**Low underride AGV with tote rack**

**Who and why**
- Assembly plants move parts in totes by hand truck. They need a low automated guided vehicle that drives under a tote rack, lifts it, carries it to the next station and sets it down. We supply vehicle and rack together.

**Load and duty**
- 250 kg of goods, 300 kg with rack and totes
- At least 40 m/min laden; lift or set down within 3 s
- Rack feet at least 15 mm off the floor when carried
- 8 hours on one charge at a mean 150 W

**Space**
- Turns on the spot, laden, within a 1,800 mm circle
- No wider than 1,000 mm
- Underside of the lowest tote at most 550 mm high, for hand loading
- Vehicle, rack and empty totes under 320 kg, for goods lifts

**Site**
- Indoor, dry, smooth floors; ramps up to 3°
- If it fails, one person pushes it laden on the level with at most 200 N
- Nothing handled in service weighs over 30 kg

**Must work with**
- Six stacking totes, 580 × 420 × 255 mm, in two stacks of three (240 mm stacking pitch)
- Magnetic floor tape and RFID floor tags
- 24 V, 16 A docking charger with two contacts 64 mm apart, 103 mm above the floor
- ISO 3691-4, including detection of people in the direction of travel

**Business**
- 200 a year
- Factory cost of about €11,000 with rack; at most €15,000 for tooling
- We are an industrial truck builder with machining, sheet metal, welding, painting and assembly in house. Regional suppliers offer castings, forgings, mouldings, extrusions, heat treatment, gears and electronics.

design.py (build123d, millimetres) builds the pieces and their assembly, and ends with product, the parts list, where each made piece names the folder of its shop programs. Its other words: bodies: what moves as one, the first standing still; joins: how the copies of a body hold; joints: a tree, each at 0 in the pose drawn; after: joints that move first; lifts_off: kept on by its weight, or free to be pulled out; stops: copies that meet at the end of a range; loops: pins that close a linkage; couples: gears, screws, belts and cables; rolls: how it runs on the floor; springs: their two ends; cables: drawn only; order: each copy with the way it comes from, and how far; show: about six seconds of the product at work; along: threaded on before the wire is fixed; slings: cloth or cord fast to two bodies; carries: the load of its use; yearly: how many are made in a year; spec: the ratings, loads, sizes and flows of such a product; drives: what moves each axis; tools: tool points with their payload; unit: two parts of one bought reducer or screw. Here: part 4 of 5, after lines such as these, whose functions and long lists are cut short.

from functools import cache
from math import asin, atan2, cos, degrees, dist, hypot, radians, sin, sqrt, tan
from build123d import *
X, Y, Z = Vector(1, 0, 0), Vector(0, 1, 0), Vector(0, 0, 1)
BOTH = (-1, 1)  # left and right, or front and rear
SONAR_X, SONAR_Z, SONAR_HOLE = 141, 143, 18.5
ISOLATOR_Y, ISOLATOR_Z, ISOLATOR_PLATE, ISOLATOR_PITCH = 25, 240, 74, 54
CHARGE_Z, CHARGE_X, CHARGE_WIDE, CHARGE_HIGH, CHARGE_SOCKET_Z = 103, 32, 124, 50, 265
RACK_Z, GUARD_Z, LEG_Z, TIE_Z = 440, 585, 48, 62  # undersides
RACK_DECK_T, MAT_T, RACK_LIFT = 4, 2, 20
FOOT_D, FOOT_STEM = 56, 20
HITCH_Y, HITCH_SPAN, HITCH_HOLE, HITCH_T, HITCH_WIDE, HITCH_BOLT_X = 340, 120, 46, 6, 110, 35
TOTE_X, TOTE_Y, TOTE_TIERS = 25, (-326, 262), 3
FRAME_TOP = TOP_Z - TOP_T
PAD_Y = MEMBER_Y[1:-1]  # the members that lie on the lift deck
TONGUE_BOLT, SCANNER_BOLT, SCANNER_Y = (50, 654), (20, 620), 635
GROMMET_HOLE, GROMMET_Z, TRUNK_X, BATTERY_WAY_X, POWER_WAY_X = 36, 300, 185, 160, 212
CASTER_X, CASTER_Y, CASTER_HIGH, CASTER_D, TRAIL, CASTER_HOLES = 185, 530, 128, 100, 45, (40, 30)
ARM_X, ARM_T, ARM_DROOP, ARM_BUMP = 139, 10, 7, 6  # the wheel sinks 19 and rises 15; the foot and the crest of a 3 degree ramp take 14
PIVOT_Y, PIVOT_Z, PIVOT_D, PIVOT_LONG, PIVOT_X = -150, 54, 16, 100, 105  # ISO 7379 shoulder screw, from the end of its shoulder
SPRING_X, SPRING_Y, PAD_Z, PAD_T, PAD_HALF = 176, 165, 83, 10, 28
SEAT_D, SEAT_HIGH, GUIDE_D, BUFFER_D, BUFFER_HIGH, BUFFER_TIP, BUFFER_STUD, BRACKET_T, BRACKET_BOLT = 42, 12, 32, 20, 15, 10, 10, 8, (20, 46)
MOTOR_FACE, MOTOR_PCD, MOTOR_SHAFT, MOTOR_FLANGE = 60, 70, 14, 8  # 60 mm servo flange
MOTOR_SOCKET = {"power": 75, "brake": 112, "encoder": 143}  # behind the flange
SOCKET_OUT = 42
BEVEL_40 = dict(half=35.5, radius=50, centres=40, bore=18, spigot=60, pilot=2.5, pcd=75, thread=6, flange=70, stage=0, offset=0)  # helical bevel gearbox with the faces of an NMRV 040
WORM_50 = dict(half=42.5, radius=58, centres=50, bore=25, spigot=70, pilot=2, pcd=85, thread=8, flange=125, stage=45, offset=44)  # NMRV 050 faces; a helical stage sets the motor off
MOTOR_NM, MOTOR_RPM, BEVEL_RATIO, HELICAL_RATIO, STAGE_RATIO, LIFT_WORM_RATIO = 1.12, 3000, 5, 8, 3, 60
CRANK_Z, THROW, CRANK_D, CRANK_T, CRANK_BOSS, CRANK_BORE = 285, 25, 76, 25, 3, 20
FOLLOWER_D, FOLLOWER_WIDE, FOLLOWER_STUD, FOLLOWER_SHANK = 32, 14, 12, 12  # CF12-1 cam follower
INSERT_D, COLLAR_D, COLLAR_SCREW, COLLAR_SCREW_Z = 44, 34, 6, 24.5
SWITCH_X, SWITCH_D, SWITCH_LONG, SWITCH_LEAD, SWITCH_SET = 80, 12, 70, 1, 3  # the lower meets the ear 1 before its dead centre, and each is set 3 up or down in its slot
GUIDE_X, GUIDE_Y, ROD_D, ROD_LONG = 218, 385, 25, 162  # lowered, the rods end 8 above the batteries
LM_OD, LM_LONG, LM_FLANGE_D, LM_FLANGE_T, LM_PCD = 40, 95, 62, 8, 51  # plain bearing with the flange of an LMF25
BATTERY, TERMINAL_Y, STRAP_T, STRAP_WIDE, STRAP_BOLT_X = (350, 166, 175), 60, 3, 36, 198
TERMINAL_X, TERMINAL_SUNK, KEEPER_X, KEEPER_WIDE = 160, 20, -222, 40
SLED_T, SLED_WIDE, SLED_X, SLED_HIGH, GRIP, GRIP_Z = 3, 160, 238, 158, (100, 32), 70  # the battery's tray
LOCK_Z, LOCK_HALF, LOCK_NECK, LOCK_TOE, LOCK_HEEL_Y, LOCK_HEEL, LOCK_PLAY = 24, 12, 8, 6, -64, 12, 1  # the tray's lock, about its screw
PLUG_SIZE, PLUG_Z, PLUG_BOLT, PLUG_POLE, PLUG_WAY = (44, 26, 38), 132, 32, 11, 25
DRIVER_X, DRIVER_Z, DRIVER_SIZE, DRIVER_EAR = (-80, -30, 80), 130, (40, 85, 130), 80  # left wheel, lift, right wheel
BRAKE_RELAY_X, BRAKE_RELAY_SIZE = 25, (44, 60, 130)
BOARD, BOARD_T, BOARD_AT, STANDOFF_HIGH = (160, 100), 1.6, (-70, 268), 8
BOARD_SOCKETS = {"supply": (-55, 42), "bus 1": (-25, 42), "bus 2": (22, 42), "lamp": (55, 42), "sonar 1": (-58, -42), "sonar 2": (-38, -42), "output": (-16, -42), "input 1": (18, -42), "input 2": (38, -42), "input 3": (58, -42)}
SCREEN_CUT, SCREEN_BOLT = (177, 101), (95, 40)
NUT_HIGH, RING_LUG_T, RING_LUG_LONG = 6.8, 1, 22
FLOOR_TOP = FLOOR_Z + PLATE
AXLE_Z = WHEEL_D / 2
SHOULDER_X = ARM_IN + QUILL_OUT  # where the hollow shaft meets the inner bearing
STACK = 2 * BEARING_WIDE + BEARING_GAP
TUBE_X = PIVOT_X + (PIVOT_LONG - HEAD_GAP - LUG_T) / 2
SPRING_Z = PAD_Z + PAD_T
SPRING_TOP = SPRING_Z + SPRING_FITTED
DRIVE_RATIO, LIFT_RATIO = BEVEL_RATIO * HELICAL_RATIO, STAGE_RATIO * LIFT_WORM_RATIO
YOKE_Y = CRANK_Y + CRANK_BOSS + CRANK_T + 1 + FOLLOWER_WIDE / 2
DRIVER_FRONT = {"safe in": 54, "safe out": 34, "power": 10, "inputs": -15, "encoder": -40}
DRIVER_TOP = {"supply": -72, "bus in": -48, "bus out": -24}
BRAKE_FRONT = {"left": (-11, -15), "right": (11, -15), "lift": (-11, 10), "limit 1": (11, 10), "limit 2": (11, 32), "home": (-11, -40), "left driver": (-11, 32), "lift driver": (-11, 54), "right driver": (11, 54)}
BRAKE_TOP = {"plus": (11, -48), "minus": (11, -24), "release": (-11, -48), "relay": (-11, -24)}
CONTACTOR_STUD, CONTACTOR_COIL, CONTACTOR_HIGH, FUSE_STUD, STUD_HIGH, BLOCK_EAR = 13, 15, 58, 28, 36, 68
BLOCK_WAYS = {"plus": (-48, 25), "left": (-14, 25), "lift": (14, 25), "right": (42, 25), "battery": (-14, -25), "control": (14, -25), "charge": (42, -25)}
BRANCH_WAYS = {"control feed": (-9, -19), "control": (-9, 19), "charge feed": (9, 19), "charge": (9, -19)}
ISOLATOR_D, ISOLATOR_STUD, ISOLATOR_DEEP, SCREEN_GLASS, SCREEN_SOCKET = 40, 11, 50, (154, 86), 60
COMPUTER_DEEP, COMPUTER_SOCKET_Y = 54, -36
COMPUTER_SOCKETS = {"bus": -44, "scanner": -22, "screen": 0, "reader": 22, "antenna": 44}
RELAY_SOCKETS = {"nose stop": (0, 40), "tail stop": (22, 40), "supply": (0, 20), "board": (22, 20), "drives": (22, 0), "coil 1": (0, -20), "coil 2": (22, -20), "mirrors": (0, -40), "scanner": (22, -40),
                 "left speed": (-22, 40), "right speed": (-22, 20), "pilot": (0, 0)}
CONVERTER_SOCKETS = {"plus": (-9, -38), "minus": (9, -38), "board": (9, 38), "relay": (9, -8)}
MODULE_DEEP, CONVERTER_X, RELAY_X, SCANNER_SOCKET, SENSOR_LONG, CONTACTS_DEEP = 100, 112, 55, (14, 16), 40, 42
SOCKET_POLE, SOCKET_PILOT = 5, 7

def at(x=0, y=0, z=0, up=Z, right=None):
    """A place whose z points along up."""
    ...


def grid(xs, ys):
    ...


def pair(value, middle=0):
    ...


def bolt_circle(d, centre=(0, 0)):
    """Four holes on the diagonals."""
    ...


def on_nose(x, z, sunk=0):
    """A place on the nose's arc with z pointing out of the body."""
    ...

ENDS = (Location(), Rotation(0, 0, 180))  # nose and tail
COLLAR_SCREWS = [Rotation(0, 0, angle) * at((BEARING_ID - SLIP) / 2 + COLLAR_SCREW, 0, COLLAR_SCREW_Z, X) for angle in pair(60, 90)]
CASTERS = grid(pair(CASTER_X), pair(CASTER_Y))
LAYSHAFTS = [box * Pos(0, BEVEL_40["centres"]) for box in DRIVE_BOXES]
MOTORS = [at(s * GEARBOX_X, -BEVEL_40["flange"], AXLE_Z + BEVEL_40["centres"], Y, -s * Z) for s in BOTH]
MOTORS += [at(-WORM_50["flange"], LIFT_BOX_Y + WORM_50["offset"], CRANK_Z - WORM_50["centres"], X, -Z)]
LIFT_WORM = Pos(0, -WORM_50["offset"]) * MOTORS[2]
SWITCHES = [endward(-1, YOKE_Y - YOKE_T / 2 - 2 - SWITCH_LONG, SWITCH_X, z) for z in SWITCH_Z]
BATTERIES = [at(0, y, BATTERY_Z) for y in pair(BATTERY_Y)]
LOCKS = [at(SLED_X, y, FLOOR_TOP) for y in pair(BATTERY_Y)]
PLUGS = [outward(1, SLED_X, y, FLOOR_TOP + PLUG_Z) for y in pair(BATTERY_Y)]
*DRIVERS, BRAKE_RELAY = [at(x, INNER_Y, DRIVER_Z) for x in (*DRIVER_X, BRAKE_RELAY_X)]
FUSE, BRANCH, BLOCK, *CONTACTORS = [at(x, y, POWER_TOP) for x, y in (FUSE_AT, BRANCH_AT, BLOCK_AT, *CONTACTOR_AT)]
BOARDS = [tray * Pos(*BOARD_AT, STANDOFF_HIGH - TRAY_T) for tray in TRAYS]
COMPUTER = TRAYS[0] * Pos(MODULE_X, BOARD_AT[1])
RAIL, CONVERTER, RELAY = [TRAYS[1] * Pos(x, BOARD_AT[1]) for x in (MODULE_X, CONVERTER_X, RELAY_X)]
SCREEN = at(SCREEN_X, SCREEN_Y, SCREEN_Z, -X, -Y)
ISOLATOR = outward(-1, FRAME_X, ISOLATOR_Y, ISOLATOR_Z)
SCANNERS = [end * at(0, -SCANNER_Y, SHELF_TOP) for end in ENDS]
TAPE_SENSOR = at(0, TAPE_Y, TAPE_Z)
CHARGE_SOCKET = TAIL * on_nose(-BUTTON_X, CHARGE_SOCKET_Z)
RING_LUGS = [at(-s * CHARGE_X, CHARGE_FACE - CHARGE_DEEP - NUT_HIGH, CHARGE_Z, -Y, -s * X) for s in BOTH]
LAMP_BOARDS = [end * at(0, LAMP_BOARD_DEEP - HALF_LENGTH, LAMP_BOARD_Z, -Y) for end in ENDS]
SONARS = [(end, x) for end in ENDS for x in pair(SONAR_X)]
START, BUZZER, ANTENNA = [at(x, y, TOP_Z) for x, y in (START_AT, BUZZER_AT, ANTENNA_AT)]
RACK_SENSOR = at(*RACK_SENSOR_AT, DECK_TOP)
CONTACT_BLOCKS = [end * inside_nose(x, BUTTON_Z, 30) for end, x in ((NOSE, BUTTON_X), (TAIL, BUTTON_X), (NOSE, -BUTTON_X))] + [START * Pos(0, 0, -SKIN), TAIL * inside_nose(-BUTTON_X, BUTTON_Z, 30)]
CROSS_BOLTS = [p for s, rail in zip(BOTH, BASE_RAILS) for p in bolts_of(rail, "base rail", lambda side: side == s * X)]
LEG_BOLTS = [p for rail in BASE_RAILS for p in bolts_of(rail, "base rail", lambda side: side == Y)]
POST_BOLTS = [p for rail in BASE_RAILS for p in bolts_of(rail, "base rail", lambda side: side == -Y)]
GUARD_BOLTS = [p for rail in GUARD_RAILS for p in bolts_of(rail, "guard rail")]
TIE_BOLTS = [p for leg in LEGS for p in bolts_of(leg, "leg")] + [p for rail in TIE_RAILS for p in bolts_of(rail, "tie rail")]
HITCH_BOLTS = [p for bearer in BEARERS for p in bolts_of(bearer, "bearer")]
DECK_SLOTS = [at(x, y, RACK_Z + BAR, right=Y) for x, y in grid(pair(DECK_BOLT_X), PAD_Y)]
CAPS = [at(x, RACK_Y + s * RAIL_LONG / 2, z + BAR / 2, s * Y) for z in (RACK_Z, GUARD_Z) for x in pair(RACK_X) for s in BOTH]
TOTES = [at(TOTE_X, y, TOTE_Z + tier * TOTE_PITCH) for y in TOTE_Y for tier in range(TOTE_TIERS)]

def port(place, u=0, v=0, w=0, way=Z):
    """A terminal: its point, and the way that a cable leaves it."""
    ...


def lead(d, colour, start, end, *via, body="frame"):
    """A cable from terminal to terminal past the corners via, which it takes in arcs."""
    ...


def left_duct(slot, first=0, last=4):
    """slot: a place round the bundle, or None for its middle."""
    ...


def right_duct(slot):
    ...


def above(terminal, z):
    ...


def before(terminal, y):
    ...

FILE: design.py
def harness():
    poles = lambda plug, v, w, way: [port(plug, u, v, w, way) for u in pair(PLUG_POLE)]
    posts = [port(battery, TERMINAL_X + 9, y, BATTERY[2] - TERMINAL_SUNK + 7, X) for battery in BATTERIES for y in pair(TERMINAL_Y)]
    plug_backs = [pole for plug in PLUGS for pole in poles(plug, 0, -SLED_T, -Z)]
    front_plus, front_minus, rear_plus, rear_minus = [pole for plug in PLUGS for pole in poles(plug, PLUG_SIZE[1] / 2 + 10, PLUG_WAY, Y)]
    fuse_out, fuse_in = [port(FUSE, 0, y, STUD_HIGH) for y in pair(FUSE_STUD)]
    (k1_out, k1_in), (k2_out, k2_in), (k3_out, k3_in) = [[port(k, 0, y, CONTACTOR_HIGH) for y in pair(CONTACTOR_STUD)] for k in CONTACTORS]
    monitor, coil = [[port(k, x, 0, CONTACTOR_HIGH) for k in CONTACTORS] for x in pair(CONTACTOR_COIL)]
    branch = {name: port(BRANCH, x, y, STUD_HIGH) for name, (x, y) in BRANCH_WAYS.items()}
    bus = {name: port(BLOCK, x, y, STUD_HIGH) for name, (x, y) in BLOCK_WAYS.items()}
    main_in, main_out = [port(ISOLATOR, u, 0, -ISOLATOR_DEEP, -Z) for u in pair(ISOLATOR_STUD)]
    front = lambda k, name: port(DRIVERS[k], 1, -DRIVER_SIZE[1] - 8, DRIVER_FRONT[name], -Y)
    top = lambda k, name: port(DRIVERS[k], 1, DRIVER_TOP[name], DRIVER_SIZE[2] / 2 + 8)
    brakes = {name: port(BRAKE_RELAY, u, -BRAKE_RELAY_SIZE[1] - 8, w, -Y) for name, (u, w) in BRAKE_FRONT.items()}
    brakes |= {name: port(BRAKE_RELAY, u, v, BRAKE_RELAY_SIZE[2] / 2 + 8) for name, (u, v) in BRAKE_TOP.items()}
    motor = lambda k, name: port(MOTORS[k], 0, SOCKET_OUT, -MOTOR_SOCKET[name], Y)
    nose, tail = [{name: port(board, u, v, BOARD_T) for name, (u, v) in BOARD_SOCKETS.items()} for board in BOARDS]
    computer = {name: port(COMPUTER, u, COMPUTER_SOCKET_Y, COMPUTER_DEEP) for name, u in COMPUTER_SOCKETS.items()}
    relay = {name: port(RELAY, u, v, MODULE_DEEP) for name, (u, v) in RELAY_SOCKETS.items()}
    converter = {name: port(CONVERTER, u, v, MODULE_DEEP) for name, (u, v) in CONVERTER_SOCKETS.items()}
    scan_data, scan_safe = [port(SCANNERS[1], u, 40, SCANNER_SOCKET[1], Y) for u in pair(SCANNER_SOCKET[0])]
    nose_scan = port(SCANNERS[0], SCANNER_SOCKET[0], 40, SCANNER_SOCKET[1], Y)
    charge_minus, charge_plus = [port(lug, RING_LUG_LONG, 0, 3.5, X) for lug in RING_LUGS]
    socket_minus, socket_plus = [port(CHARGE_SOCKET, 0, v, -SENSOR_LONG, -Z) for v in pair(SOCKET_POLE)]
    pilot = port(CHARGE_SOCKET, SOCKET_PILOT, 0, -SENSOR_LONG, -Z)
    nose_stop, tail_stop, selector, start, release = [port(p, w=-CONTACTS_DEEP, way=-Z) for p in CONTACT_BLOCKS]
    sonars = [port(end * on_nose(x, SONAR_Z, SENSOR_LONG), way=-Z) for end, x in SONARS]
    lamps = [port(board, way=-Z) for board in LAMP_BOARDS]
    low, high, arch, span = GROMMET_Z - 7, GROMMET_Z + 7, 314, 332
    power = [
        *[lead(7, colour, post, back) for colour, post, back in zip(("red", "black") * 2, posts, plug_backs)],
        lead(7, "black", front_minus, bus["battery"], above(front_minus, low), (BATTERY_WAY_X, -300, low), above(bus["battery"], low)),
        lead(7, "red", front_plus, rear_minus, above(front_plus, high), (BATTERY_WAY_X, -325, high), (BATTERY_WAY_X, -212, high), (110, -160, 348), (110, 160, 348), (BATTERY_WAY_X, 212, high),
             (BATTERY_WAY_X, 280, high), (BATTERY_WAY_X, rear_minus[0].Y, span), above(rear_minus, span)),
        lead(7, "red", rear_plus, fuse_in, above(rear_plus, 270), (BATTERY_WAY_X, rear_plus[0].Y, 270), (BATTERY_WAY_X, 275, low), above(fuse_in, low)),
        lead(7, "red", fuse_out, main_in, above(fuse_out, 310), (75, 100, 310), (40, 80, ISOLATOR_Z), (-120, main_in[0].Y, ISOLATOR_Z)),
        lead(7, "red", main_out, k1_in, (40, main_out[0].Y, ISOLATOR_Z), (75, 30, 320), above(k1_in, 320)),
        lead(7, "red", k1_out, k2_in),
        lead(7, "red", k2_out, bus["plus"], above(k2_out, arch), above(bus["plus"], arch)),
        *[lead(8, "orange", bus[name], top(k, "supply"), above(bus[name], span), (DRIVER_X[k] + 1, y, span), above(top(k, "supply"), span)) for k, (name, y) in enumerate((("left", -75), ("lift", -30), ("right", -20)))],
        lead(5, "red", charge_plus, k3_in, (-105, charge_plus[0].Y, CHARGE_Z), (-105, 615, 155), (-105, 530, 185), (150, 520, 185), (200, 505, 300), *right_duct(0), above(k3_in, arch)),
        lead(5, "black", charge_minus, bus["charge"], (105, charge_minus[0].Y, CHARGE_Z), (105, 615, 170), (210, 535, 240), (204, 484, 290), *right_duct(8), (262, 170, 295), (262, -140, 295), above(bus["charge"], 295)),
        lead(5, "red", socket_plus, k3_out, (205, 555, 300), (185, 520, 300), *right_duct(None), (212, 180, 300), (200, 125, 318), above(k3_out, 318)),
        lead(5, "black", socket_minus, charge_minus, (195, 595, 200), (165, 610, 115), (120, charge_minus[0].Y, CHARGE_Z)),
        lead(3.5, "red", branch["control"], brakes["plus"], above(branch["control"], 280), (172, 0, 275), (120, 0, 275), (95, 70, 265), above(brakes["plus"], 255)),
        lead(3.5, "black", bus["control"], brakes["minus"], above(bus["control"], 280), (172, -155, 280), (105, -155, 280), (105, 0, 280), (90, 70, 272), above(brakes["minus"], 265)),
        lead(7, "red", k1_in, branch["control feed"], above(k1_in, 312), above(branch["control feed"], 312)),
        lead(7, "red", fuse_out, branch["charge feed"], above(fuse_out, 316), (180, 85, 316), (223, 60, 305), above(branch["charge feed"], 305)),
        lead(5, "red", k3_out, branch["charge"], above(k3_out, 322), above(branch["charge"], 322)),
        lead(3.5, "red", converter["plus"], branch["control"], before(converter["plus"], 565), (177, 565, 297), *right_duct(5), (188, 150, 297), (188, 60, 295), above(branch["control"], 295)),
        lead(3.5, "black", converter["minus"], bus["control"], before(converter["minus"], 578), (187, 578, 291), *right_duct(7), (244, 150, 290), (244, -60, 290), (202, -100, 290), (202, -150, 290), above(bus["control"], 290)),
    ]
    motors = []
    for m, k, side in ((0, 0, "left"), (1, 2, "right")):  # each hangs in a loop over the arm's hinge
        for name, d, colour, x in (("power", 7, "orange", 28), ("brake", 4, "black", 19), ("encoder", 5, "green", 9)):
            x, socket, plug = BOTH[m] * x, motor(m, name), brakes[side] if name == "brake" else front(k, name)
            corners = [(x, socket[0].Y, socket[0].Z), (x, -100, socket[0].Z), (x, -45, 172), (x, 20, plug[0].Z), (x, 55, plug[0].Z), before(plug, 105)]
            motors.append(lead(d, colour, socket, plug, *corners, body=f"{side} arm"))
    for name, d, colour, y, plug in (("power", 7, "orange", 0, front(1, "power")), ("brake", 4, "black", 12, brakes["lift"]), ("encoder", 5, "green", 24, front(1, "encoder"))):
        socket, drop = motor(2, name), 110 - y
        motors.append(lead(d, colour, socket, plug, before(socket, y - 60), (-120, y - 55, 225), (-55 - y, 30 + y / 2, 205 - y / 2), (plug[0].X, drop - 8, 205 - y / 2), before(plug, drop)))
    signals = [
        *[lead(4, "grey", port(p, way=-Z), brakes[f"limit {k + 1}"], before(port(p), -140), (55, -90, 255 + 10 * k), (45, -10, 205 + 10 * k), (36, 90 + 16 * k, 205 + 10 * k), before(brakes[f"limit {k + 1}"], 96 + 16 * k)) for k, p in enumerate(SWITCHES)],
        lead(4, "yellow", relay["drives"], brakes["relay"], before(relay["drives"], 568), (-200, 568, 268), (-200, 510, 285), (-189, 475, 293), *left_duct(4, 0, 2), (-189, 190, 293), (-130, 205, 252), above(brakes["relay"], 252)),
        lead(4, "grey", release, brakes["release"], (180, 562, 352), (-120, 562, 352), (-165, 540, 325), (-170, 490, 293), *left_duct(5, 0, 2), (-175, 180, 293), (-110, 180, 262), (-20, 180, 262), above(brakes["release"], 240)),
        *[lead(4, "yellow", brakes[name], front(k, "safe in"), before(brakes[name], 131)) for k, name in ((1, "lift driver"), (2, "right driver"))],
        lead(4, "yellow", brakes["left driver"], front(0, "safe in"), before(brakes["left driver"], 118), before(front(0, "safe in"), 118)),
        lead(4, "grey", brakes["home"], front(1, "inputs"), before(brakes["home"], 131)),
        lead(4, "yellow", relay["left speed"], front(0, "safe out"), before(relay["left speed"], 596), (-130, 596, 300), (-183, 565, 299), (-183, 515, 299), (-185, 485, 300), *left_duct(None, 0, 2), (-185, 170, 300), (-120, 128, 240), (-120, 128, 164), before(front(0, "safe out"), 128)),
        lead(4, "yellow", relay["right speed"], front(2, "safe out"), before(relay["right speed"], 596), (-150, 596, 285), (-200, 570, 296), (-200, 520, 300), *left_duct(3, 0, 2), (-193, 150, 300), (-120, 118, 228), (81, 118, 228), before(front(2, "safe out"), 118)),
        lead(4, "yellow", relay["pilot"], pilot, before(relay["pilot"], 600), (100, 600, 268), (150, 550, 262)),
        lead(5, "violet", nose["bus 2"], top(0, "bus in"), before(nose["bus 2"], -494), (-100, -494, 298), (-185, -494, 300), *left_duct(None, 2)[::-1], (-185, -100, 300), (-175, -40, 272), (-130, 120, 278), above(top(0, "bus in"), 278)),
        lead(5, "violet", top(0, "bus out"), top(1, "bus in")),
        lead(5, "violet", top(1, "bus out"), top(2, "bus in")),
        lead(6, "grey", tail["bus 1"], nose["supply"], before(tail["bus 1"], 565), (20, 565, 299), (-177, 565, 299), *left_duct(0), (-177, -480, 300), before(nose["supply"], -480)),
        lead(6, "yellow", relay["nose stop"], nose_stop, before(relay["nose stop"], 580), (-150, 580, 307), (-181, 520, 307), *left_duct(1), (-181, -520, 307), (140, -540, 290)),
        lead(5, "yellow", relay["tail stop"], tail_stop, before(relay["tail stop"], 556), (-150, 556, 332)),
        lead(5, "yellow", scan_safe, relay["scanner"], before(scan_safe, 562), (-77, 562, 162), before(relay["scanner"], 562)),
        lead(5, "blue", scan_data, computer["scanner"], before(scan_data, 545), (-189, 545, 190), (-189, 520, 307), *left_duct(2), (-189, -535, 307), before(computer["scanner"], -535)),
        lead(5, "blue", port(SCREEN, SCREEN_SOCKET, 0, -38, -Z), computer["screen"], (-170, 110, 275), (-193, 40, 300), *left_duct(3, 2), (-193, -550, 300), before(computer["screen"], -550)),
        lead(5, "blue", port(at(z=FLOOR_TOP), 0, -30, 30, -Y), computer["reader"], (0, -75, 64), (0, -85, 190), (-60, -85, 285), (-170, -120, 285), (-181, -170, 293), *left_duct(5, 2), (-181, -565, 293), before(computer["reader"], -565)),
        lead(4, "grey", port(RACK_SENSOR, w=-SENSOR_LONG, way=-Z), nose["input 3"], (-100, 60, 350), (-205, 60, 330), (-205, -130, 290), *left_duct(4, 2), (-189, -475, 293), (-170, -505, 275), before(nose["input 3"], -505), body="deck"),  # a loop lets the deck sink
        *[lead(4, "black", relay[f"coil {k + 1}"], coil[k], before(relay[f"coil {k + 1}"], 586 - 14 * k), (187 - 6 * k, 586 - 14 * k, 308), *right_duct(2 + k), (196 - 6 * k, 90, 340 + 6 * k), above(coil[k], 340 + 6 * k)) for k in range(2)],
        lead(4, "grey", relay["mirrors"], monitor[0], before(relay["mirrors"], 558), (177, 558, 303), *right_duct(4), (180, 190, 330), above(monitor[0], 330)),
        lead(4, "grey", monitor[0], monitor[1]),
        lead(4, "black", tail["output"], coil[2], before(tail["output"], 500), (140, 500, 328), (194, 500, 328), (192, 472, 306), *right_duct(1), (232, 180, 306), above(coil[2], 308)),
        lead(4, "grey", tail["input 3"], monitor[2], before(tail["input 3"], 478), (181, 478, 292), *right_duct(6), (199, 150, 306), above(monitor[2], 306)),
        lead(4, "red", converter["relay"], relay["supply"]),
        lead(4, "red", converter["board"], tail["supply"], before(converter["board"], 549), (-90, 549, 340), (125, 549, 340), before(tail["supply"], 500)),
        lead(4, "grey", relay["board"], tail["input 1"], before(relay["board"], 552), before(tail["input 1"], 552)),
        lead(5, "violet", nose["bus 1"], computer["bus"], before(nose["bus 1"], -515), before(computer["bus"], -515)),
        lead(4, "violet", port(TAPE_SENSOR, -85, -13, 0, -X), tail["bus 2"], (-92, 597, 150), (-30, 595, 215), (48, 540, 250), before(tail["bus 2"], 520)),
        lead(3, "black", port(ANTENNA, w=-16, way=-Z), computer["antenna"], above(port(ANTENNA), 260), before(computer["antenna"], -520)),
        lead(4, "yellow", nose_stop, start, (190, -560, 332), (150, -560, 285), above(start, 285)),
        lead(5, "yellow", nose_scan, nose_stop, (212, -565, 165), (212, -565, 300)),
        lead(4, "grey", start, nose["input 1"], before(nose["input 1"], -580)),
        lead(4, "grey", selector, nose["input 2"], (-150, -578, 260), before(nose["input 2"], -545)),
        lead(3.5, "grey", port(BUZZER, w=-SENSOR_LONG, way=-Z), nose["output"], before(nose["output"], -560)),
    ]
    for s, board, lamp, ends in zip(BOTH, (nose, tail), lamps, (sonars[:2], sonars[2:])):
        signals.append(lead(3.5, "grey", lamp, board["lamp"], before(lamp, s * 625), (s * 30, s * 605, 322), before(board["lamp"], s * 520)))
        signals += [lead(4, "grey", sonar, board[f"sonar {k + 1}"], (sonar[0].X, s * 575, 200), before(board[f"sonar {k + 1}"], s * (500 + 60 * k))) for k, sonar in enumerate(ends)]
    return power + motors + signals


# ---------------------------------------------------------------- product

YELLOW, BLACK, ZINC, SILVER = "#e3d40e paint", "#1c1c1e paint", "zinc steel", "aluminium"
MILD, SHEET, C45, ALLOY, PROFILE = "mild steel S235", "steel DC01", "steel C45", "aluminium 6061-T6", "aluminium 6063-T6"
MOTOR = "brushless servo motor 24 V 350 W 3000 rpm with spring brake and 2500-line encoder"
DRIVE_GEARBOX = "helical bevel gearbox size 40, 40:1, back-drivable, hollow shaft 18"
LIFT_GEARBOX = "helical worm gearbox size 50, 3:1 helical stage and 60:1 worm, hollow shaft 25"
CASTER = "swivel plate castor 100 x 32, trail 45, crowned polyurethane tread, 200 kg"
FLANGE_BEARING = "self-aligning two-bolt flange bearing SBLF205, bore 25"
WHEEL = "drive wheel 200 x 50, polyurethane on cast iron, bore 25 with keyway"
TOUCH_SCREEN = "7 inch touch screen 24 V 5 W"
MAIN_SWITCH = "battery isolator switch 48 V 100 A"


def made(material, finish, *names, **more):
    return {name: {"folder": name.lower().replace(" ", "_"), "material": material, "finish": finish, **more} for name in names}


def standard(size, *names):
    return {name: {"bought": size} for name in names}


def unit(name, sold_as, finish, grams, material, *threads, **more):
    return {name: {"bought": sold_as, "finish": finish, "grams": grams, "material": material, **({"threads": list(threads)} if threads else {}), **more}}


def thread(d, pitch, start, end, male=False):
    return {"male": male, "d": d, "pitch": pitch, "from": list(start), "to": list(end)}


def stud(d, pitch, z0, z1):
    return thread(d, pitch, (0, 0, z0), (0, 0, z1), True)


def tapped(d, pitch, z0, z1):
    return thread(d, pitch, (0, 0, z0), (0, 0, z1))


def gearbox_threads(size, pitch):
    faces = [thread(size["thread"], pitch, (x, y, s * size["half"]), (x, y, s * (size["half"] - 14))) for s in BOTH for x, y in bolt_circle(size["pcd"])]
    return faces + [thread(5, 0.8, (size["flange"], y, z), (size["flange"] - 12, y, z)) for y, z in bolt_circle(MOTOR_PCD, (size["centres"], -size["offset"]))]


def nth(name, *numbers):
    return [f"{name}-{k}" for k in numbers]


def first(name, count):
    return nth(name, *range(1, count + 1))


def share(k, *names, each=1):
    """The copies of these pieces that belong to side or end k, counted from 0."""
    return [copy for name in names for copy in nth(name, *range(k * each + 1, (k + 1) * each + 1))]


def put(copies, way=None, travel=60):
    return {"put": copies, **({"from": list(way), "travel": travel} if way else {})}


def swing(copies, *moves):
    return {"put": copies, "path": [list(move) for move in moves]}


def along_axes(name, places, travel=40, start=1):
    """Steps that bring each copy in along its own z."""
    ways = {}
    for k, place in enumerate(places, start):
        ways.setdefault(tuple(round(c, 4) + 0 for c in port(place)[1]), []).append(f"{name}-{k}")
    return [put(copies, way, travel) for way, copies in ways.items()]


def group(name, *steps):
    return {"group": name, "steps": list(steps)}


def gearmotor(k, box, way):
    return [put(box), put(share(k, "Motor stator", "Motor rotor", "Motor brake", "Motor encoder"), way, 40), put(share(k, "Motor screw", each=4), way, 170)]


def drive_steps(k):
    s, side = BOTH[k], SIDES[k]
    out, (inner, outer) = s * X, (2 * k + 1, 2 * k + 2)
    return [
        group(f"{side} arm", put(share(k, "Arm")), put(share(k, "Pivot tube"), out, 70), put(share(k, "Spring pad"), out),
              put(nth("Bush", inner), -out), put(nth("Bush", outer), out), put(share(k, "Spring seat"), Z), put(share(k, "Seat screw"), -Z)),
        group(f"{side} hub", put(share(k, "Wheel housing")), put(nth("Inner ring", outer) + nth("Outer ring", outer), -out, 70),
              put(share(k, "Inner spacer", "Outer spacer"), -out, 70), put(nth("Inner ring", inner) + nth("Outer ring", inner), -out),
              put(share(k, "Wheel shaft"), out, 150), put(share(k, "Wheel spacer"), out, 70), put(share(k, "Gearbox key", "Hub key"), Z)),
        group(f"{side} gearmotor", *gearmotor(k, share(k, "Drive gearbox", "Drive gear", "Drive layshaft", "Drive pinion"), -Y)),
        group(f"{side} drive", put([f"@{side} arm"]), put([f"@{side} hub"], out, 150), put([f"@{side} gearmotor"], -out, 100),
              put(share(k, "Housing screw", each=4), out, 100), put(share(k, "Wheel hub", "Tyre"), out),
              put(nth("End plate", inner), -out), put(nth("End screw", inner), -out), put(nth("End plate", outer), out), put(nth("End screw", outer), out)),
        swing([f"@{side} drive"], Z * 80, -out * 20, Z * 320),
        put(share(k, "Pivot screw"), out, 200),
        group(f"{side} hood", put(share(k, "Wheel hood")), put(share(k, "Hood cheek"), -out)),
        swing([f"@{side} hood"], -out * 34, Z * 340),
        put(share(k, "Hood screw", each=2), Z, 340),
        put(share(k, "Spring bracket"), Z, 230), put(share(k, "Bracket screw", each=2), Y, 220),
        put(share(k, "Spring"), Z, 300),
        group(f"{side} cap", put(share(k, "Spring cap")), put(share(k, "Spring guide"), -Z), put(share(k, "Guide screw"), Z), put(nth("Buffer", k + 3), -Z)),
        put([f"@{side} cap"], Z, 270), put(share(k, "Draw bolt", each=2), Z, 270),
    ]


def bearing_steps(k):
    out = BOTH[k] * Y
    return [swing(share(k, "Flange bearing", "Bearing insert"), out * 65, Z * 130), put(share(k, "Lift screw", each=2), out), put(share(k, "Lift nut", each=2), -out, 20)]


def crank_steps(k):
    return [put(share(k, "Crank key"), Z, 100), swing(share(k, "Crank"), BOTH[k] * Y * 40, Z * 130), put(share(k, "Set screw"), -BOTH[k] * X, 35)]


def tray_steps(k, *modules):
    out = BOTH[k] * Y
    return [
        group(f"tray {k + 1}", put(share(k, "Control tray")), put(share(k, "Standoff", each=6), -out), put(share(k, "Controller board"), out), put(share(k, "Board screw", each=6), out), *modules),
        put([f"@tray {k + 1}"], out, 300),
        put(share(k + 1, "Tray screw", each=4), out),
    ]


def shell_steps(k, shell, *buttons):
    end, out = ENDS[k], BOTH[k] * Y
    normal = lambda x: port(end * on_nose(x, 0))[1]
    fittings = [(f"Ultrasonic sensor-{2 * k + n}", f"Sensor nut-{2 * k + n}", x) for n, x in enumerate(pair(SONAR_X), 1)] + list(buttons)
    return [
        group(f"lamp {k + 1}", put(share(k, "Lamp housing")), put(share(k, "Lamp board"), out), put(share(k, "Lamp board screw", each=2), out), put(share(k, "Lens"), out)),
        group(f"shell {k + 1}", put([shell]), put(share(k, "Shell rim"), Z), put(share(k, "Skirt rim"), -Z), put([f"@lamp {k + 1}"], out), put(share(k, "Lamp screw", each=2), Z), put(share(k, "Lamp nut", each=2), -Z, 20),
              *[step for head, nut, x in fittings for step in (put([head], normal(x)), put([nut], -normal(x)))]),
        put([f"@shell {k + 1}"], out, 300),
    ]


def battery_steps(k):
    """Strapped to its tray, it slides in through the right flank, the way that it is changed, with the deck up or down."""
    return [
        group(f"sled {k + 1}", put(share(k, "Battery tray")), put(share(k, "Battery nut"), -X)),
        group(f"battery {k + 1}", put(share(k, "Battery strap")), put(nth("Strap pad", 4 * k + 1, 4 * k + 3), -Z, 220), put(nth("Strap pad", 4 * k + 2, 4 * k + 4), -Z, 140),
              put(share(k, "Battery"), -Z, 200), put([f"@sled {k + 1}"], -Z, 180), put(share(k, "Strap screw", each=2), -Z), put(share(k, "Strap nut", each=2), Z, 200),
              put(share(k, "Battery plug"), X), put(share(k, "Plug screw", each=2), X)),
        put([f"@battery {k + 1}"], X, 540),
        {**swing(share(k, "Battery lock"), -Y * (LOCK_TOE + LOCK_PLAY), Z * 14, X * 60), "turn": {"at": list(LOCKS[k].position + Y * LOCK_HALF), "axis": [1, 0, 0], "angle": -5}},
        put(share(k, "Battery screw"), X),
    ]


def rack_steps():
    return [
        *[group(f"hitch {k + 1}", put(share(k, "Hitch plate")), *[put([bearer], s * Y) for bearer, s in zip(share(k, "Bearer", each=2), BOTH)],
                *along_axes("Hitch bolt", HITCH_BOLTS[4 * k : 4 * k + 4], 60, 4 * k + 1)) for k in range(2)],
        put(nth("Base rail", 1)), put(first("Cross member", 3), X), put(["@hitch 1"], X), put(["@hitch 2"], X),
        put(share(0, "Slot nut", each=len(PAD_Y)), X, 740), put(share(1, "Slot nut", each=len(PAD_Y)), X, 100),
        put(nth("Base rail", 2), X), *along_axes("Cross bolt", CROSS_BOLTS, 60),
        put(first("Post", 4), Z), *along_axes("Post bolt", POST_BOLTS, 60),
        put(first("Leg", 4) + first("Strut", 2), -Z), *along_axes("Leg bolt", LEG_BOLTS, 60),
        put(first("Tie rail", 2), -Z, 100), *along_axes("Tie bolt", TIE_BOLTS, 60),
        put(["Rack deck-1"], Z, 200), *along_axes("Slot screw", DECK_SLOTS), put(["Deck mat-1"], Z, 200),
        put(first("Guard rail", 2), Z), *along_axes("Guard bolt", GUARD_BOLTS, 60), *along_axes("End cap", CAPS),
        *[step for k in range(4) for step in (group(f"foot {k + 1}", put(share(k, "Foot")), put(share(k, "Foot nut"), Z)), put([f"@foot {k + 1}"], -Z))],
        put(first("Leg reflector", 2), -Y), put(["Deck reflector-1"], -Z),
    ]


SIDES = ("left", "right")
TOTE_COUNT = len(TOTES)
RACK_COPIES = [copy for name, count in {
    "Base rail": 2, "Guard rail": 2, "Tie rail": 2, "Cross member": 3, "Bearer": 4, "Post": 4, "Leg": 4, "Strut": 2, "Cross bolt": 14, "Leg bolt": 6, "Post bolt": 4, "Guard bolt": 4, "Tie bolt": 6,
    "End cap": 8, "Foot": 4, "Foot nut": 4, "Leg reflector": 2, "Rack deck": 1, "Deck mat": 1, "Hitch plate": 2, "Hitch bolt": 8, "Slot nut": 10, "Slot screw": 10, "Deck reflector": 1,
    "Tote": TOTE_COUNT, "Packing": 2, "Tote card": TOTE_TIERS, "Job tag": 1}.items() for copy in first(name, count)]
BULKHEADS = ["Front bulkhead-1", "Rear bulkhead-1", *first("End bulkhead", 2)]
FRAMES = ["Left frame-1", "Right frame-1"]
SET_DOWN = 2 * THROW - RACK_LIFT  # how far the deck sinks after the rack's feet have landed


def lowered(angle):
    """The crank at that angle from the top, with the rack left on the floor."""
    return {"crank": angle, "rack": round(max(0, THROW * (1 - cos(radians(angle))) - RACK_LIFT), 1)}


product = {
    "name": "Underride lifting AGV with tote rack",
    "yearly": 200,
    "pieces": {
        **made(MILD, BLACK, "Floor", "Left frame", "Right frame", "Front bulkhead", "Rear bulkhead", "End bulkhead", "Caster shelf", "Gusset", "Inner lug", "Outer lug", "Arm", "Pivot tube", "Spring pad", "Strap keeper"),
        **made(MILD, ZINC, "Spring bracket", "Spring cap", "Tape bracket", "Hitch plate", "Power tray", "Tray ledge", "Torque arm", "Battery tray", "Battery lock"),
        **made(MILD, YELLOW, "Shell rim", "Skirt rim"),
        **made(SHEET, YELLOW, "Nose shell", "Tail shell", "Left panel", "Right panel", "Sill"),
        **made(SHEET, BLACK, "Screen pocket", "Nose cover", "Tail cover", "Wheel hood", "Hood cheek"),
        **made("galvanised steel DX51D", ZINC, "Battery strap", "Control tray"),
        **made(C45, "blackened steel", "Wheel shaft", "Lift shaft", "Crank", "Yoke", "Inner spacer", "Outer spacer", "Wheel spacer"),
        **made(C45, ZINC, "End plate", "Hitch pin"),
        **made("hardened shaft steel", "chrome", "Guide rod"),
        **made("spring steel", "blackened steel", "Spring"),
        **made(ALLOY, SILVER, "Wheel housing", "Spring seat", "Spring guide"),
        **made(ALLOY, BLACK, "Top plate", "Lift deck"),
        **made(ALLOY, "#2c343a paint", "Rack deck"),
        **made(PROFILE, SILVER, "Base rail", "Guard rail", "Tie rail", "Cross member", "Bearer", "Post", "Leg", "Strut"),
        **made("rubber NBR", "black rubber", "Deck pad"), **made("rubber NBR", "#2c343a rubber", "Deck mat"),
        **made("foam", "black rubber", "Battery pad", "Strap pad", folder="battery_pad"),
        **made("acetal (POM)", "black plastic", "Charging block"),
        **made("copper", "nickel", "Charging contact"),
        **made("ABS", "black plastic", "Lamp housing"),
        **made("acrylic", "#1c12e0 plastic", "Lens"),
        **made("FR4", "green plastic", "Controller board", "Lamp board"),
        **standard("ISO4762 M10x40", "Torque bolt"), **standard("ISO4032 M10", "Torque nut"), **standard("ISO4026 M6x6", "Insert screw"),
        **standard("ISO4762 M8x40", "Cross bolt", "Leg bolt", "Post bolt", "Guard bolt", "Tie bolt"),
        **standard("ISO4017 M8x100", "Draw bolt"), **standard("ISO4762 M8x35", "Hitch bolt"), **standard("ISO4762 M8x25", "Lift screw"), **standard("ISO4762 M8x12", "Caster screw"),
        **standard("ISO4762 M6x30", "Housing screw"), **standard("ISO4762 M6x20", "Charger screw"), **standard("ISO4762 M6x16", "Tongue screw"), **standard("ISO4762 M6x12", "Battery screw"),
        **standard("ISO4762 M5x16", "Motor screw"), **standard("ISO4762 M5x14", "Flange screw"),
        **standard("ISO4762 M4x30", "Tape screw"), **standard("ISO4762 M4x14", "Scanner screw"), **standard("ISO4762 M4x8", "Driver screw", "Switchgear screw", "Reader screw", "Plug screw"),
        **standard("ISO4762 M3x6", "Screen screw", "Board screw"),
        **standard("ISO7380 M8x20", "Guide screw", "Torque arm screw"), **standard("ISO7380 M8x12", "Bracket screw"), **standard("ISO7380 M6x12", "Slot screw"),
        **standard("ISO7380 M4x8", "Tray screw", "Ledge screw", "Isolator screw"), **standard("ISO7380 M4x6", "Shell screw", "Panel screw", "Cover screw", "Module screw", "Hood screw"),
        **standard("CLINCH M6", "Floor nut", "Frame nut", "Tongue nut", "Battery nut"), **standard("CLINCH M4", "Module nut"),
        **standard("ISO10642 M10x25", "Rod screw"), **standard("ISO10642 M8x20", "End screw", "Pin screw"),
        **standard("ISO10642 M6x20", "Seat screw", "Yoke screw"), **standard("ISO10642 M6x16", "Top screw"), **standard("ISO10642 M4x12", "Lamp screw", "Strap screw"),
        **standard("ISO4026 M8x20", "Set screw"), **standard("ISO4032 M8", "Lift nut", "Contact nut", "Foot nut"), **standard("TAPPING 2.9x9.5", "Lamp board screw"),
        **standard("ISO4032 M4", "Lamp nut", "Strap nut"), **standard("STANDOFF M3x8", "Standoff"), **standard("BEARING 6205", "Inner ring", "Outer ring"),
        **unit("Grommet", "open rubber grommet, hole 36, bore 30", "black rubber", 6, "rubber EPDM"),
        **unit("Caster plate", CASTER, ZINC, 450, "steel"), **unit("Caster fork", CASTER, ZINC, 400, "steel"), **unit("Caster wheel", CASTER, "#7a2a1c plastic", 400, "polyurethane"),
        **unit("Bush", "flanged sintered bronze bush 16 x 20 x 16", "bronze", 18, "sintered bronze"),
        **unit("Pivot screw", "ISO 7379 shoulder screw 16 x 100, M12", "blackened steel", 205, "steel", stud(12, 1.75, -PIVOT_LONG, -PIVOT_LONG - 18)),
        **unit("Buffer", "rubber buffer 20 x 15 with M6 stud", "black rubber", 10, "rubber NR", stud(6, 1, 0, -BUFFER_STUD)),
        **unit("Gearbox key", "DIN 6885 parallel key A 6 x 6 x 50", "steel", 14, "steel"),
        **unit("Hub key", "DIN 6885 parallel key A 8 x 7 x 36", "steel", 15, "steel"),
        **unit("Crank key", "DIN 6885 parallel key A 6 x 6 x 22", "steel", 5, "steel"),
        **unit("Wheel hub", WHEEL, "grey paint", 3400, "cast iron"), **unit("Tyre", WHEEL, "#6b2f22 plastic", 500, "polyurethane"),
        **unit("Drive gearbox", DRIVE_GEARBOX, "#3c6ea8 paint", 1500, "aluminium", *gearbox_threads(BEVEL_40, 1)),
        **unit("Drive gear", DRIVE_GEARBOX, "steel", 620, "steel"), **unit("Drive layshaft", DRIVE_GEARBOX, "steel", 140, "steel"), **unit("Drive pinion", DRIVE_GEARBOX, "steel", 90, "steel"),
        **unit("Lift gearbox", LIFT_GEARBOX, "#3c6ea8 paint", 3400, "aluminium", *gearbox_threads(WORM_50, 1.25)),
        **unit("Lift worm wheel", LIFT_GEARBOX, "bronze", 1100, "bronze"), **unit("Lift worm", LIFT_GEARBOX, "steel", 550, "steel"), **unit("Lift pinion", LIFT_GEARBOX, "steel", 60, "steel"),
        **unit("Torque bush", "rubber-metal torque arm bush 10 x 22 x 21", "steel", 30, "steel"),
        **unit("Flange bearing", FLANGE_BEARING, "grey paint", 270, "cast iron"),
        **unit("Bearing insert", FLANGE_BEARING, "steel", 160, "bearing steel", *[thread(COLLAR_SCREW, 1, p.position, (p * Pos(0, 0, -COLLAR_SCREW)).position) for p in COLLAR_SCREWS]),
        **unit("Motor stator", MOTOR, "black paint", 950, "aluminium"), **unit("Motor rotor", MOTOR, "steel", 420, "steel"),
        **unit("Motor brake", MOTOR, "dark grey paint", 420, "steel"), **unit("Motor encoder", MOTOR, "#a8281e plastic", 90, "plastic"),
        **unit("Cam follower", "stud cam follower CF12-1, 32 x 14, needle bearing", "steel", 105, "bearing steel", stud(FOLLOWER_STUD, 1.5, -FOLLOWER_SHANK, -CRANK_T)),
        **unit("Linear bearing", "flanged plain linear bearing 25 x 40 x 95 with two PTFE-lined bushes, moment 400 N m", "steel", 620, "steel"),
        **unit("Bellows", "rectangular folding bellows 496 x 886, 9 to 59 high, coated fabric, self-adhesive flanges", "black rubber", 220, "fabric"),
        **unit("Ring lug", "ring cable lug DIN 46234, 8 x 6", "nickel", 3, "copper"),
        **unit("Limit switch", "inductive proximity switch M12 x 1, 24 V, range 4", "nickel", 30, "brass", stud(SWITCH_D, 1, 0, SWITCH_LONG)),
        **unit("Switch nut", "panel nut M12 x 1", "nickel", 4, "brass", tapped(SWITCH_D, 1, 0, 4)),
        **unit("Antenna nut", "panel nut M12 x 1", "nickel", 4, "brass", tapped(12, 1, 0, 4)),
        **unit("Sensor nut", "panel nut M18 x 1", "nickel", 8, "brass", tapped(18, 1, 0, 4)),
        **unit("Buzzer nut", "panel nut M22 x 1", "black plastic", 3, "PA6", tapped(22, 1, 0, 5)),
        **unit("Socket nut", "panel nut M22 x 1", "black plastic", 3, "PA6", tapped(22, 1, 0, 5)),
        **unit("Battery", "sealed lead AGM battery 12 V 65 Ah", "#2f7a3c plastic", 20500, "ABS"),
        **unit("Battery plug", "keyed two-pole battery connector 120 A, flanged socket with its plug", "red plastic", 120, "PC"),
        **unit("Servo driver", "servo driver 24 V 25 A, 60 A peak, CANopen, home inputs, safe torque off, safe speed and direction output", "dark grey paint", 480, "aluminium"),
        **unit("Brake relay", "safety extension module 24 V 2 W, force-guided relays for three brakes of 2 A and safe torque off of three drivers, two switch inputs with repeating outputs", "yellow plastic", 320, "PA6"),
        **unit("Main fuse", "fuse holder with 80 A 32 V strip fuse", "black plastic", 110, "PA6"),
        **unit("Branch fuses", "fuse holder with two separate ways, 10 A and 20 A 32 V fuses", "black plastic", 80, "PA6"),
        **unit("Distribution block", "two-pole distribution block 100 A with three 30 A fused outlets", "black plastic", 260, "PA6"),
        **unit("Contactor", "DC contactor 100 A, coil 24 V 5 W with suppressor, with mirror contact", "black plastic", 200, "PA6"),
        **unit("Isolator", MAIN_SWITCH, "black plastic", 190, "PA6"), **unit("Isolator knob", MAIN_SWITCH, "grey plastic", 15, "PA6"),
        **unit("Screen", TOUCH_SCREEN, "black plastic", 480, "ABS", *[thread(3, 0.5, (u, v, 0), (u, v, 6)) for u, v in grid(*map(pair, SCREEN_BOLT))]),
        **unit("Screen glass", TOUCH_SCREEN, "#6a6cb4 plastic", 35, "glass"),
        **unit("Computer", "fanless navigation computer 24 V 15 W with WLAN", "dark grey paint", 700, "aluminium"),
        **unit("DIN rail", "top-hat rail 35 x 7.5, 136 long", ZINC, 46, "steel"),
        **unit("Converter", "DC/DC converter 18-36 V to 24 V 5 A, two fused outputs of 3 A, rail clip", "aluminium", 480, "aluminium"),
        **unit("Safety relay", "configurable safety relay 24 V 5 W, two channels, category 3, speed and direction monitor for two axes, field-switching outputs, rail clip", "yellow plastic", 380, "PA6"),
        **unit("Laser scanner", "2D safety laser scanner 24 V 4 W, 270 degrees, switched field sets", "black plastic", 250, "aluminium", *[thread(4, 0.7, (x, SCANNER_Y - SCANNER_BOLT[1], 0), (x, SCANNER_Y - SCANNER_BOLT[1], 9)) for x in pair(SCANNER_BOLT[0])]),
        **unit("Tape sensor", "magnetic guide sensor 24 V 1 W, CAN", "black paint", 220, "aluminium"),
        **unit("Tag reader", "RFID floor tag reader 24 V 3 W, range 60, flush in metal", "dark grey paint", 160, "aluminium"),
        **unit("Rack sensor", "laser distance sensor M18, 24 V, range 20 to 120, resolution 0.5", "black plastic", 25, "PBT", stud(18, 1, 0, -SENSOR_LONG)),
        **unit("Ultrasonic sensor", "ultrasonic sensor M18, 24 V", "#8c7a5c plastic", 30, "PBT", stud(18, 1, 0, -SENSOR_LONG)),
        **unit("Stop button", "emergency stop head, 22 mm, latching", "#e0401e plastic", 25, "PA6", stud(22, 1, 0, -14)),
        **unit("Mode selector", "selector switch head, 22 mm", "black plastic", 22, "PA6", stud(22, 1, 0, -14)),
        **unit("Brake release", "key switch head, 22 mm", "steel", 45, "zinc", stud(22, 1, 0, -14)),
        **unit("Charging socket", "touch-proof two-pole charging socket 24 V 20 A with a pilot contact that the plug opens, with cap, 22 mm", "black plastic", 35, "PA6", stud(22, 1, 0, -SENSOR_LONG)),
        **unit("Start button", "push button head, 22 mm", "steel", 20, "stainless steel", stud(22, 1, 0, -14)),
        **unit("Contact block", "two-pole switch contact block 24 V 3 A with collar", "dark grey plastic", 30, "PA6", tapped(22, 1, 0, -13)),
        **unit("Buzzer", "panel buzzer 24 V 0.5 W, 22 mm", "dark grey plastic", 22, "ABS", stud(22, 1, 0, -SENSOR_LONG)),
        **unit("Antenna", "WLAN puck antenna, M12 stud", "black plastic", 40, "ABS", stud(12, 1, 0, -16)),
        **unit("End cap", "profile end cap 40 x 40", "black plastic", 6, "PA6"),
        **unit("Foot", "levelling foot 56, M8", "black plastic", 55, "PA6", stud(8, 1.25, RACK_LIFT - LEG_Z + 17, FOOT_STEM)),
        **unit("Slot nut", "T-slot nut, slot 8, M6", ZINC, 14, "steel", tapped(6, 1, 3, -4.5)),
        **unit("Leg reflector", "self-adhesive reflector strip 36 x 126", "white plastic", 5, "acrylic"),
        **unit("Deck reflector", "self-adhesive round reflector 36", "red plastic", 4, "acrylic"),
        **unit("Tote", "stacking tote 580 x 420 x 255", "#25419a plastic", 2200, "PP", prop=True),
        **unit("Packing", "stack of packing trays", "#e6ebf4 plastic", 900, "PS", prop=True),
        **unit("Tote card", "blank routing card", "white plastic", 3, "card", prop=True),
        **unit("Job tag", "hook-on tag", "#7cc4a8 plastic", 4, "card", prop=True),
    },

    "bodies": {
        "frame": ["Floor-1"],
        **{f"{side} arm": share(k, "Arm", "Pivot tube", "Spring pad", "Spring seat", "Seat screw", "Wheel housing", "Outer spacer", "Drive gearbox", "Motor stator", "Motor brake", "Motor encoder")
           + share(k, "Bush", "Outer ring", each=2) + share(k, "Housing screw", "Motor screw", each=4) for k, side in enumerate(SIDES)},
        **{f"{side} wheel": share(k, "Wheel shaft", "Gearbox key", "Hub key", "Inner spacer", "Wheel spacer", "Wheel hub", "Tyre", "Drive gear")
           + share(k, "Inner ring", "End plate", "End screw", each=2) for k, side in enumerate(SIDES)},
        **{f"{side} layshaft": share(k, "Drive layshaft") for k, side in enumerate(SIDES)},
        **{f"{side} rotor": share(k, "Motor rotor", "Drive pinion") for k, side in enumerate(SIDES)},
        **{f"fork {k + 1}": share(k, "Caster fork") for k in range(4)},
        **{f"caster {k + 1}": share(k, "Caster wheel") for k in range(4)},
        "lift rotor": ["Motor rotor-3", "Lift pinion-1"],
        "lift worm": ["Lift worm-1"],
        "crank": ["Lift shaft-1", "Lift worm wheel-1", "Hub key-3", *first("Insert screw", 4), *share(0, "Bearing insert", "Crank", "Crank key", "Set screw", "Cam follower", each=2)],
        "deck": ["Lift deck-1", "Bellows-1", "Rack sensor-1", "Sensor nut-5", *first("Deck pad", len(PAD_Y)), *share(0, "Guide rod", "Rod screw", "Yoke screw", each=4), *share(0, "Yoke", "Hitch pin", "Pin screw", each=2)],
        "rack": RACK_COPIES,
    },
    "joins": [
        # MIG fillet welds, stitched, inside the chassis
        *[[part, "Floor-1", "weld"] for part in BULKHEADS + FRAMES + first("Inner lug", 2) + first("Outer lug", 2) + first("Strap keeper", 2)],  # the frames are welded from inside, so that the sills lie flat
        *[[lug, "Front bulkhead-1", "weld"] for lug in first("Inner lug", 2) + first("Outer lug", 2)],
        *[[wall, frame, "weld"] for wall in BULKHEADS + first("Caster shelf", 2) for frame in FRAMES],
        *[[part, f"End bulkhead-{k + 1}", "weld"] for k in range(2) for part in share(k, "Caster shelf") + share(k, "Gusset", each=2)],
        *[[part, f"Caster shelf-{k + 1}", "weld"] for k in range(2) for part in share(k, "Gusset", each=2)],
        *[[part, f"Arm-{k + 1}", "weld"] for k in range(2) for part in share(k, "Pivot tube", "Spring pad")],
        # TIG stitches on the hidden side
        ["Screen pocket-1", "Left frame-1", "weld"], *[[f"Hood cheek-{k}", f"Wheel hood-{k}", "weld"] for k in (1, 2)],
        *[[rim, shell, "weld"] for k, shell in enumerate(("Nose shell-1", "Tail shell-1")) for rim in share(k, "Shell rim", "Skirt rim")],
        # Every screw and nut of the drives, suspension, casters, lift and rack also has thread locker
        *[[nut, "Floor-1", "press"] for nut in first("Floor nut", 2)], *[[f"Battery nut-{k}", f"Battery tray-{k}", "press"] for k in (1, 2)],
        *[[nut, frame, "press"] for k, frame in enumerate(FRAMES) for nut in share(k, "Frame nut", each=4)],
        *[[nut, "Tape bracket-1", "press"] for nut in first("Tongue nut", 2)],
        *[[f"Module nut-{k}", tray, "press"] for k, tray in enumerate(nth("Control tray", 1, 1, 1, 1, 2, 2), 1)],
        *[[bush, f"Pivot tube-{k + 1}", "press"] for k in range(2) for bush in share(k, "Bush", each=2)],  # on a sizing mandrel that leaves the bore 16 H7
        *[[f"Inner ring-{k}", shaft, "press"] for k, shaft in enumerate(nth("Wheel shaft", 1, 1, 2, 2), 1)],
        ["Torque bush-1", "Torque arm-1", "press"],
        *[[part, f"Control tray-{k + 1}", "press"] for k in range(2) for part in share(k, "Standoff", each=6)],
        *[[f"Lens-{k}", f"Lamp housing-{k}", "glue"] for k in (1, 2)],
        *[[pad, "Lift deck-1", "glue"] for pad in first("Deck pad", len(PAD_Y))],
        *[[f"Battery pad-{k}", wall, "glue"] for k, wall in enumerate(("End bulkhead-1", "Front bulkhead-1", "Rear bulkhead-1", "End bulkhead-2"), 1)],
        *[[pad, f"Battery strap-{k + 1}", "glue"] for k in range(2) for pad in share(k, "Strap pad", each=4)],
        ["Bellows-1", "Top plate-1", "glue"], ["Bellows-1", "Lift deck-1", "glue"],
        ["Converter-1", "DIN rail-1", "clamp"], ["Safety relay-1", "DIN rail-1", "clamp"],
        *[[cap, rail, "press"] for k, rail in enumerate(first("Base rail", 2) + first("Guard rail", 2)) for cap in share(k, "End cap", each=2)],
        ["Leg reflector-1", "Leg-1", "glue"], ["Leg reflector-2", "Leg-3", "glue"], ["Deck reflector-1", "Rack deck-1", "glue"], ["Deck mat-1", "Rack deck-1", "glue"],
        *[[f"Tote-{k + 1}", f"Tote-{k}" if k % TOTE_TIERS else "Deck mat-1", "rests"] for k in range(TOTE_COUNT)],
        *[[f"Packing-{k}", f"Tote-{k * TOTE_TIERS}", "rests"] for k in (1, 2)],
        *[[f"Tote card-{k}", f"Tote-{k}", "rests"] for k in range(1, TOTE_TIERS + 1)], ["Job tag-1", f"Tote-{TOTE_TIERS}", "rests"],
    ],
    "joints": [
        *[joint for s, side, layshaft, motor in zip(BOTH, SIDES, LAYSHAFTS, MOTORS) for joint in (
            {"name": f"{side} suspension", "type": "hinge", "on": "frame", "moves": f"{side} arm", "at": [s * TUBE_X, PIVOT_Y, PIVOT_Z], "axis": [1, 0, 0], "range": [-ARM_DROOP, ARM_BUMP]},
            {"name": f"{side} wheel", "type": "hinge", "on": f"{side} arm", "moves": f"{side} wheel", "at": [s * (SHOULDER_X + STACK / 2), 0, AXLE_Z], "axis": [1, 0, 0]},
            {"name": f"{side} layshaft", "type": "hinge", "on": f"{side} arm", "moves": f"{side} layshaft", "at": list(layshaft.position), "axis": [1, 0, 0]},
            {"name": f"{side} rotor", "type": "hinge", "on": f"{side} arm", "moves": f"{side} rotor", "at": list(motor.position), "axis": [0, 1, 0]})],
        *[joint for k, (x, y) in enumerate(CASTERS, 1) for joint in (
            {"name": f"swivel {k}", "type": "hinge", "on": "frame", "moves": f"fork {k}", "at": [x, y, CASTER_HIGH - 16], "axis": [0, 0, 1]},
            {"name": f"caster {k}", "type": "hinge", "on": f"fork {k}", "moves": f"caster {k}", "at": [x, y - TRAIL, CASTER_D / 2], "axis": [1, 0, 0]})],
        {"name": "crank", "type": "hinge", "on": "frame", "moves": "crank", "at": [0, 0, CRANK_Z], "axis": [0, 1, 0], "range": [0, 180], "after": {"rack": SET_DOWN}},
        {"name": "lift worm", "type": "hinge", "on": "frame", "moves": "lift worm", "at": list((LIFT_WORM * Pos(0, 0, WORM_50["flange"])).position), "axis": [1, 0, 0]},
        {"name": "lift rotor", "type": "hinge", "on": "frame", "moves": "lift rotor", "at": list(MOTORS[2].position), "axis": [1, 0, 0]},
        {"name": "lift", "type": "slide", "on": "frame", "moves": "deck", "at": [GUIDE_X, GUIDE_Y, FRAME_TOP - LM_LONG / 2], "axis": [0, 0, 1], "range": [-2 * THROW, 0]},
        {"name": "rack", "type": "slide", "on": "deck", "moves": "rack", "at": [0, HITCH_Y, RACK_Z], "axis": [0, 0, 1], "range": [0, SET_DOWN], "lifts_off": True},
    ],
    "stops": [stop for k, side in enumerate(SIDES, 1) for stop in (
        {"joint": f"{side} suspension", "at": -ARM_DROOP, "between": [f"Spring pad-{k}", f"Buffer-{k}"]},
        {"joint": f"{side} suspension", "at": ARM_BUMP, "between": [f"Spring seat-{k}", f"Buffer-{k + 2}"]})],
    "slings": [["Bellows-1", "deck", "frame"]],  # drawn stretched; it folds flat as the deck sinks
    "loops": [{"between": ["deck", "crank"], "type": "slot", "along": [1, 0, 0], "at": [0, -YOKE_Y, CRANK_Z + THROW], "axis": [0, 1, 0]}],
    "couples": [  # the teeth inside the gearboxes aren't drawn
        *[couple for k, side in enumerate(SIDES) for couple in (
            {"follows": f"{side} layshaft", "drive": f"{side} wheel", "ratio": -HELICAL_RATIO, "between": share(k, "Drive layshaft", "Drive gear"), "unit": True},
            {"follows": f"{side} rotor", "drive": f"{side} layshaft", "ratio": -BEVEL_RATIO, "between": share(k, "Drive pinion", "Drive layshaft"), "unit": True})],
        {"follows": "lift worm", "drive": "crank", "ratio": LIFT_WORM_RATIO, "between": ["Lift worm-1", "Lift worm wheel-1"], "unit": True},
        {"follows": "lift rotor", "drive": "lift worm", "ratio": -STAGE_RATIO, "between": ["Lift pinion-1", "Lift worm-1"], "unit": True},
    ],
    "drives": [  # the wheels' gearboxes pass 0.92 of the torque, the lift's worm 0.52; the drivers limit the peaks
        *[{"joint": f"{side} wheel", "by": share(k, "Motor stator", "Motor rotor"), "rated": round(MOTOR_NM * DRIVE_RATIO * 0.92), "peak": 64, "speed": 6 * MOTOR_RPM / DRIVE_RATIO, "brake": True} for k, side in enumerate(SIDES)],
        {"joint": "crank", "by": share(2, "Motor stator", "Motor rotor"), "rated": round(MOTOR_NM * LIFT_RATIO * 0.52), "peak": 120, "speed": 6 * MOTOR_RPM / LIFT_RATIO, "brake": True},
    ],
    "tools": [{"on": "Lift deck-1", "at": [0, 0, RACK_Z], "payload_kg": 250}],  # 300 kg with the rack and its totes
    "rolls": {"along": [0, 1, 0], "wheels": [*[[f"{side} wheel", f"Tyre-{k}"] for k, side in enumerate(SIDES, 1)], *[[f"caster {k}", f"Caster wheel-{k}"] for k in range(1, 5)]]},
    "springs": [{"copy": f"Spring-{k + 1}", "from": [f"{side} arm", [BOTH[k] * SPRING_X, SPRING_Y, SPRING_Z]], "to": ["frame", [BOTH[k] * SPRING_X, SPRING_Y, SPRING_TOP]]} for k, side in enumerate(SIDES)],
    # Battery rail, 24 V 80 A: two batteries in series, each behind its plug, main fuse, isolator (10 mm2). Behind the isolator, a 10 A fuse feeds the converter
    #   and the brake release (1.5 mm2). Ahead of it, a 20 A fuse joins the charging socket, and through contactor 3 the charging contacts (16 A, 6 mm2);
    #   the socket needs no controls, so it charges flat batteries, with the isolator off and all behind it dead. A cable that ends in a plug holds both poles.
    # Motor rail, 24 V 63 A: battery rail through contactors 1 and 2 in series to the distribution block, and a 30 A fuse and 2 x 4 mm2 to each servo driver.
    #   Each driver feeds its motor (21 A, 42 A peak) and reads its encoder.
    # Control rail, 24 V 5 A: the converter feeds the tail board and the safety relay, and through this the scanners, the brake relay, the three brakes (0.4 A each)
    #   and both limit switches. The bus cable (24 V and CAN) goes on to the tape sensor, the nose board, the drivers' logic and the computer,
    #   which feeds screen and tag reader and takes the tail scanner's data and the antenna.
    #   Each board makes 5 V 0.1 A, drives its lamp, and reads its two ultrasonic sensors. The nose board has buzzer, start button, selector and
    #   rack sensor; the tail board has coil and mirror contact of contactor 3, the safety relay's state, and a spare input.
    #   The rack sensor measures from the deck to the rack: 67 with the deck down, 37 when it is seated, and more when it rides on a pin's tip and is set down again.
    #   The brake relay repeats both limit switches to the lift driver's home inputs. The driver reports them over CAN; after switching on
    #   it turns the crank through the nearer switch's window, and takes the middle of this as the dead centre.
    # Stop circuit: both stop buttons and both scanners reach the safety relay in two channels. Each of them makes the brake relay cut the brakes' current and
    #   each driver's torque, whatever the drivers' firmware does. The buttons also drop contactors 1 and 2, whose mirror contacts are watched in series,
    #   and latch until the start button resets them over two cores of the nose stop button's cable, in which the nose scanner has six more. After a scanner stop it restarts 2 s after the field is clear.
    #   The charging socket's pilot contact acts as a stop button for as long as a plug is in it.
    #   Each wheel driver's safe output gives the relay that wheel's speed and direction. The relay stops the vehicle if a wheel runs nose first at over 0.1 m/s,
    #   or if the wheels differ by over 0.16 m/s, which keeps the swing of the rack's corner under 0.3 m/s.
    #   From these speeds and the limit switches it switches the scanners' fields: as wide as the rack with the deck up, as wide as the vehicle with it down,
    #   so that a rack's legs pass, and short, for the charger, only under 0.1 m/s.
    #   The nose scanner's field is always short, 300 ahead, and is passed over only while both wheels run tail first.
    # Brake release: the key switch feeds both wheel brakes from the battery rail, past the controls and with the torque off; the current returns
    #   from the brake relay to the distribution block's minus. The wheels then turn their motors through the helical bevel gearboxes, and about 150 N pushes the laden vehicle.
    "cables": harness(),
    "order": [  # the chassis, arms and shells are coated after their welds, before anything is fitted to them
        put(["Floor-1"]), put(first("Inner lug", 2) + first("Outer lug", 2) + first("Strap keeper", 2), Z), put(BULKHEADS, Z),
        *[step for k, s in enumerate(BOTH) for step in (put(share(k, "Caster shelf"), s * Y), put(share(k, "Gusset", each=2), s * Y, 260))],
        group("left wall", put(["Left frame-1"]), put(["Screen pocket-1"], X)), put(["@left wall"], -X, 80), put(["Right frame-1"], X),
        put(first("Floor nut", 2), -Z, 150), *[swing(share(k, "Frame nut", each=4), -Z * 10, -s * X * 40, Z * 60) for k, s in enumerate(BOTH)],
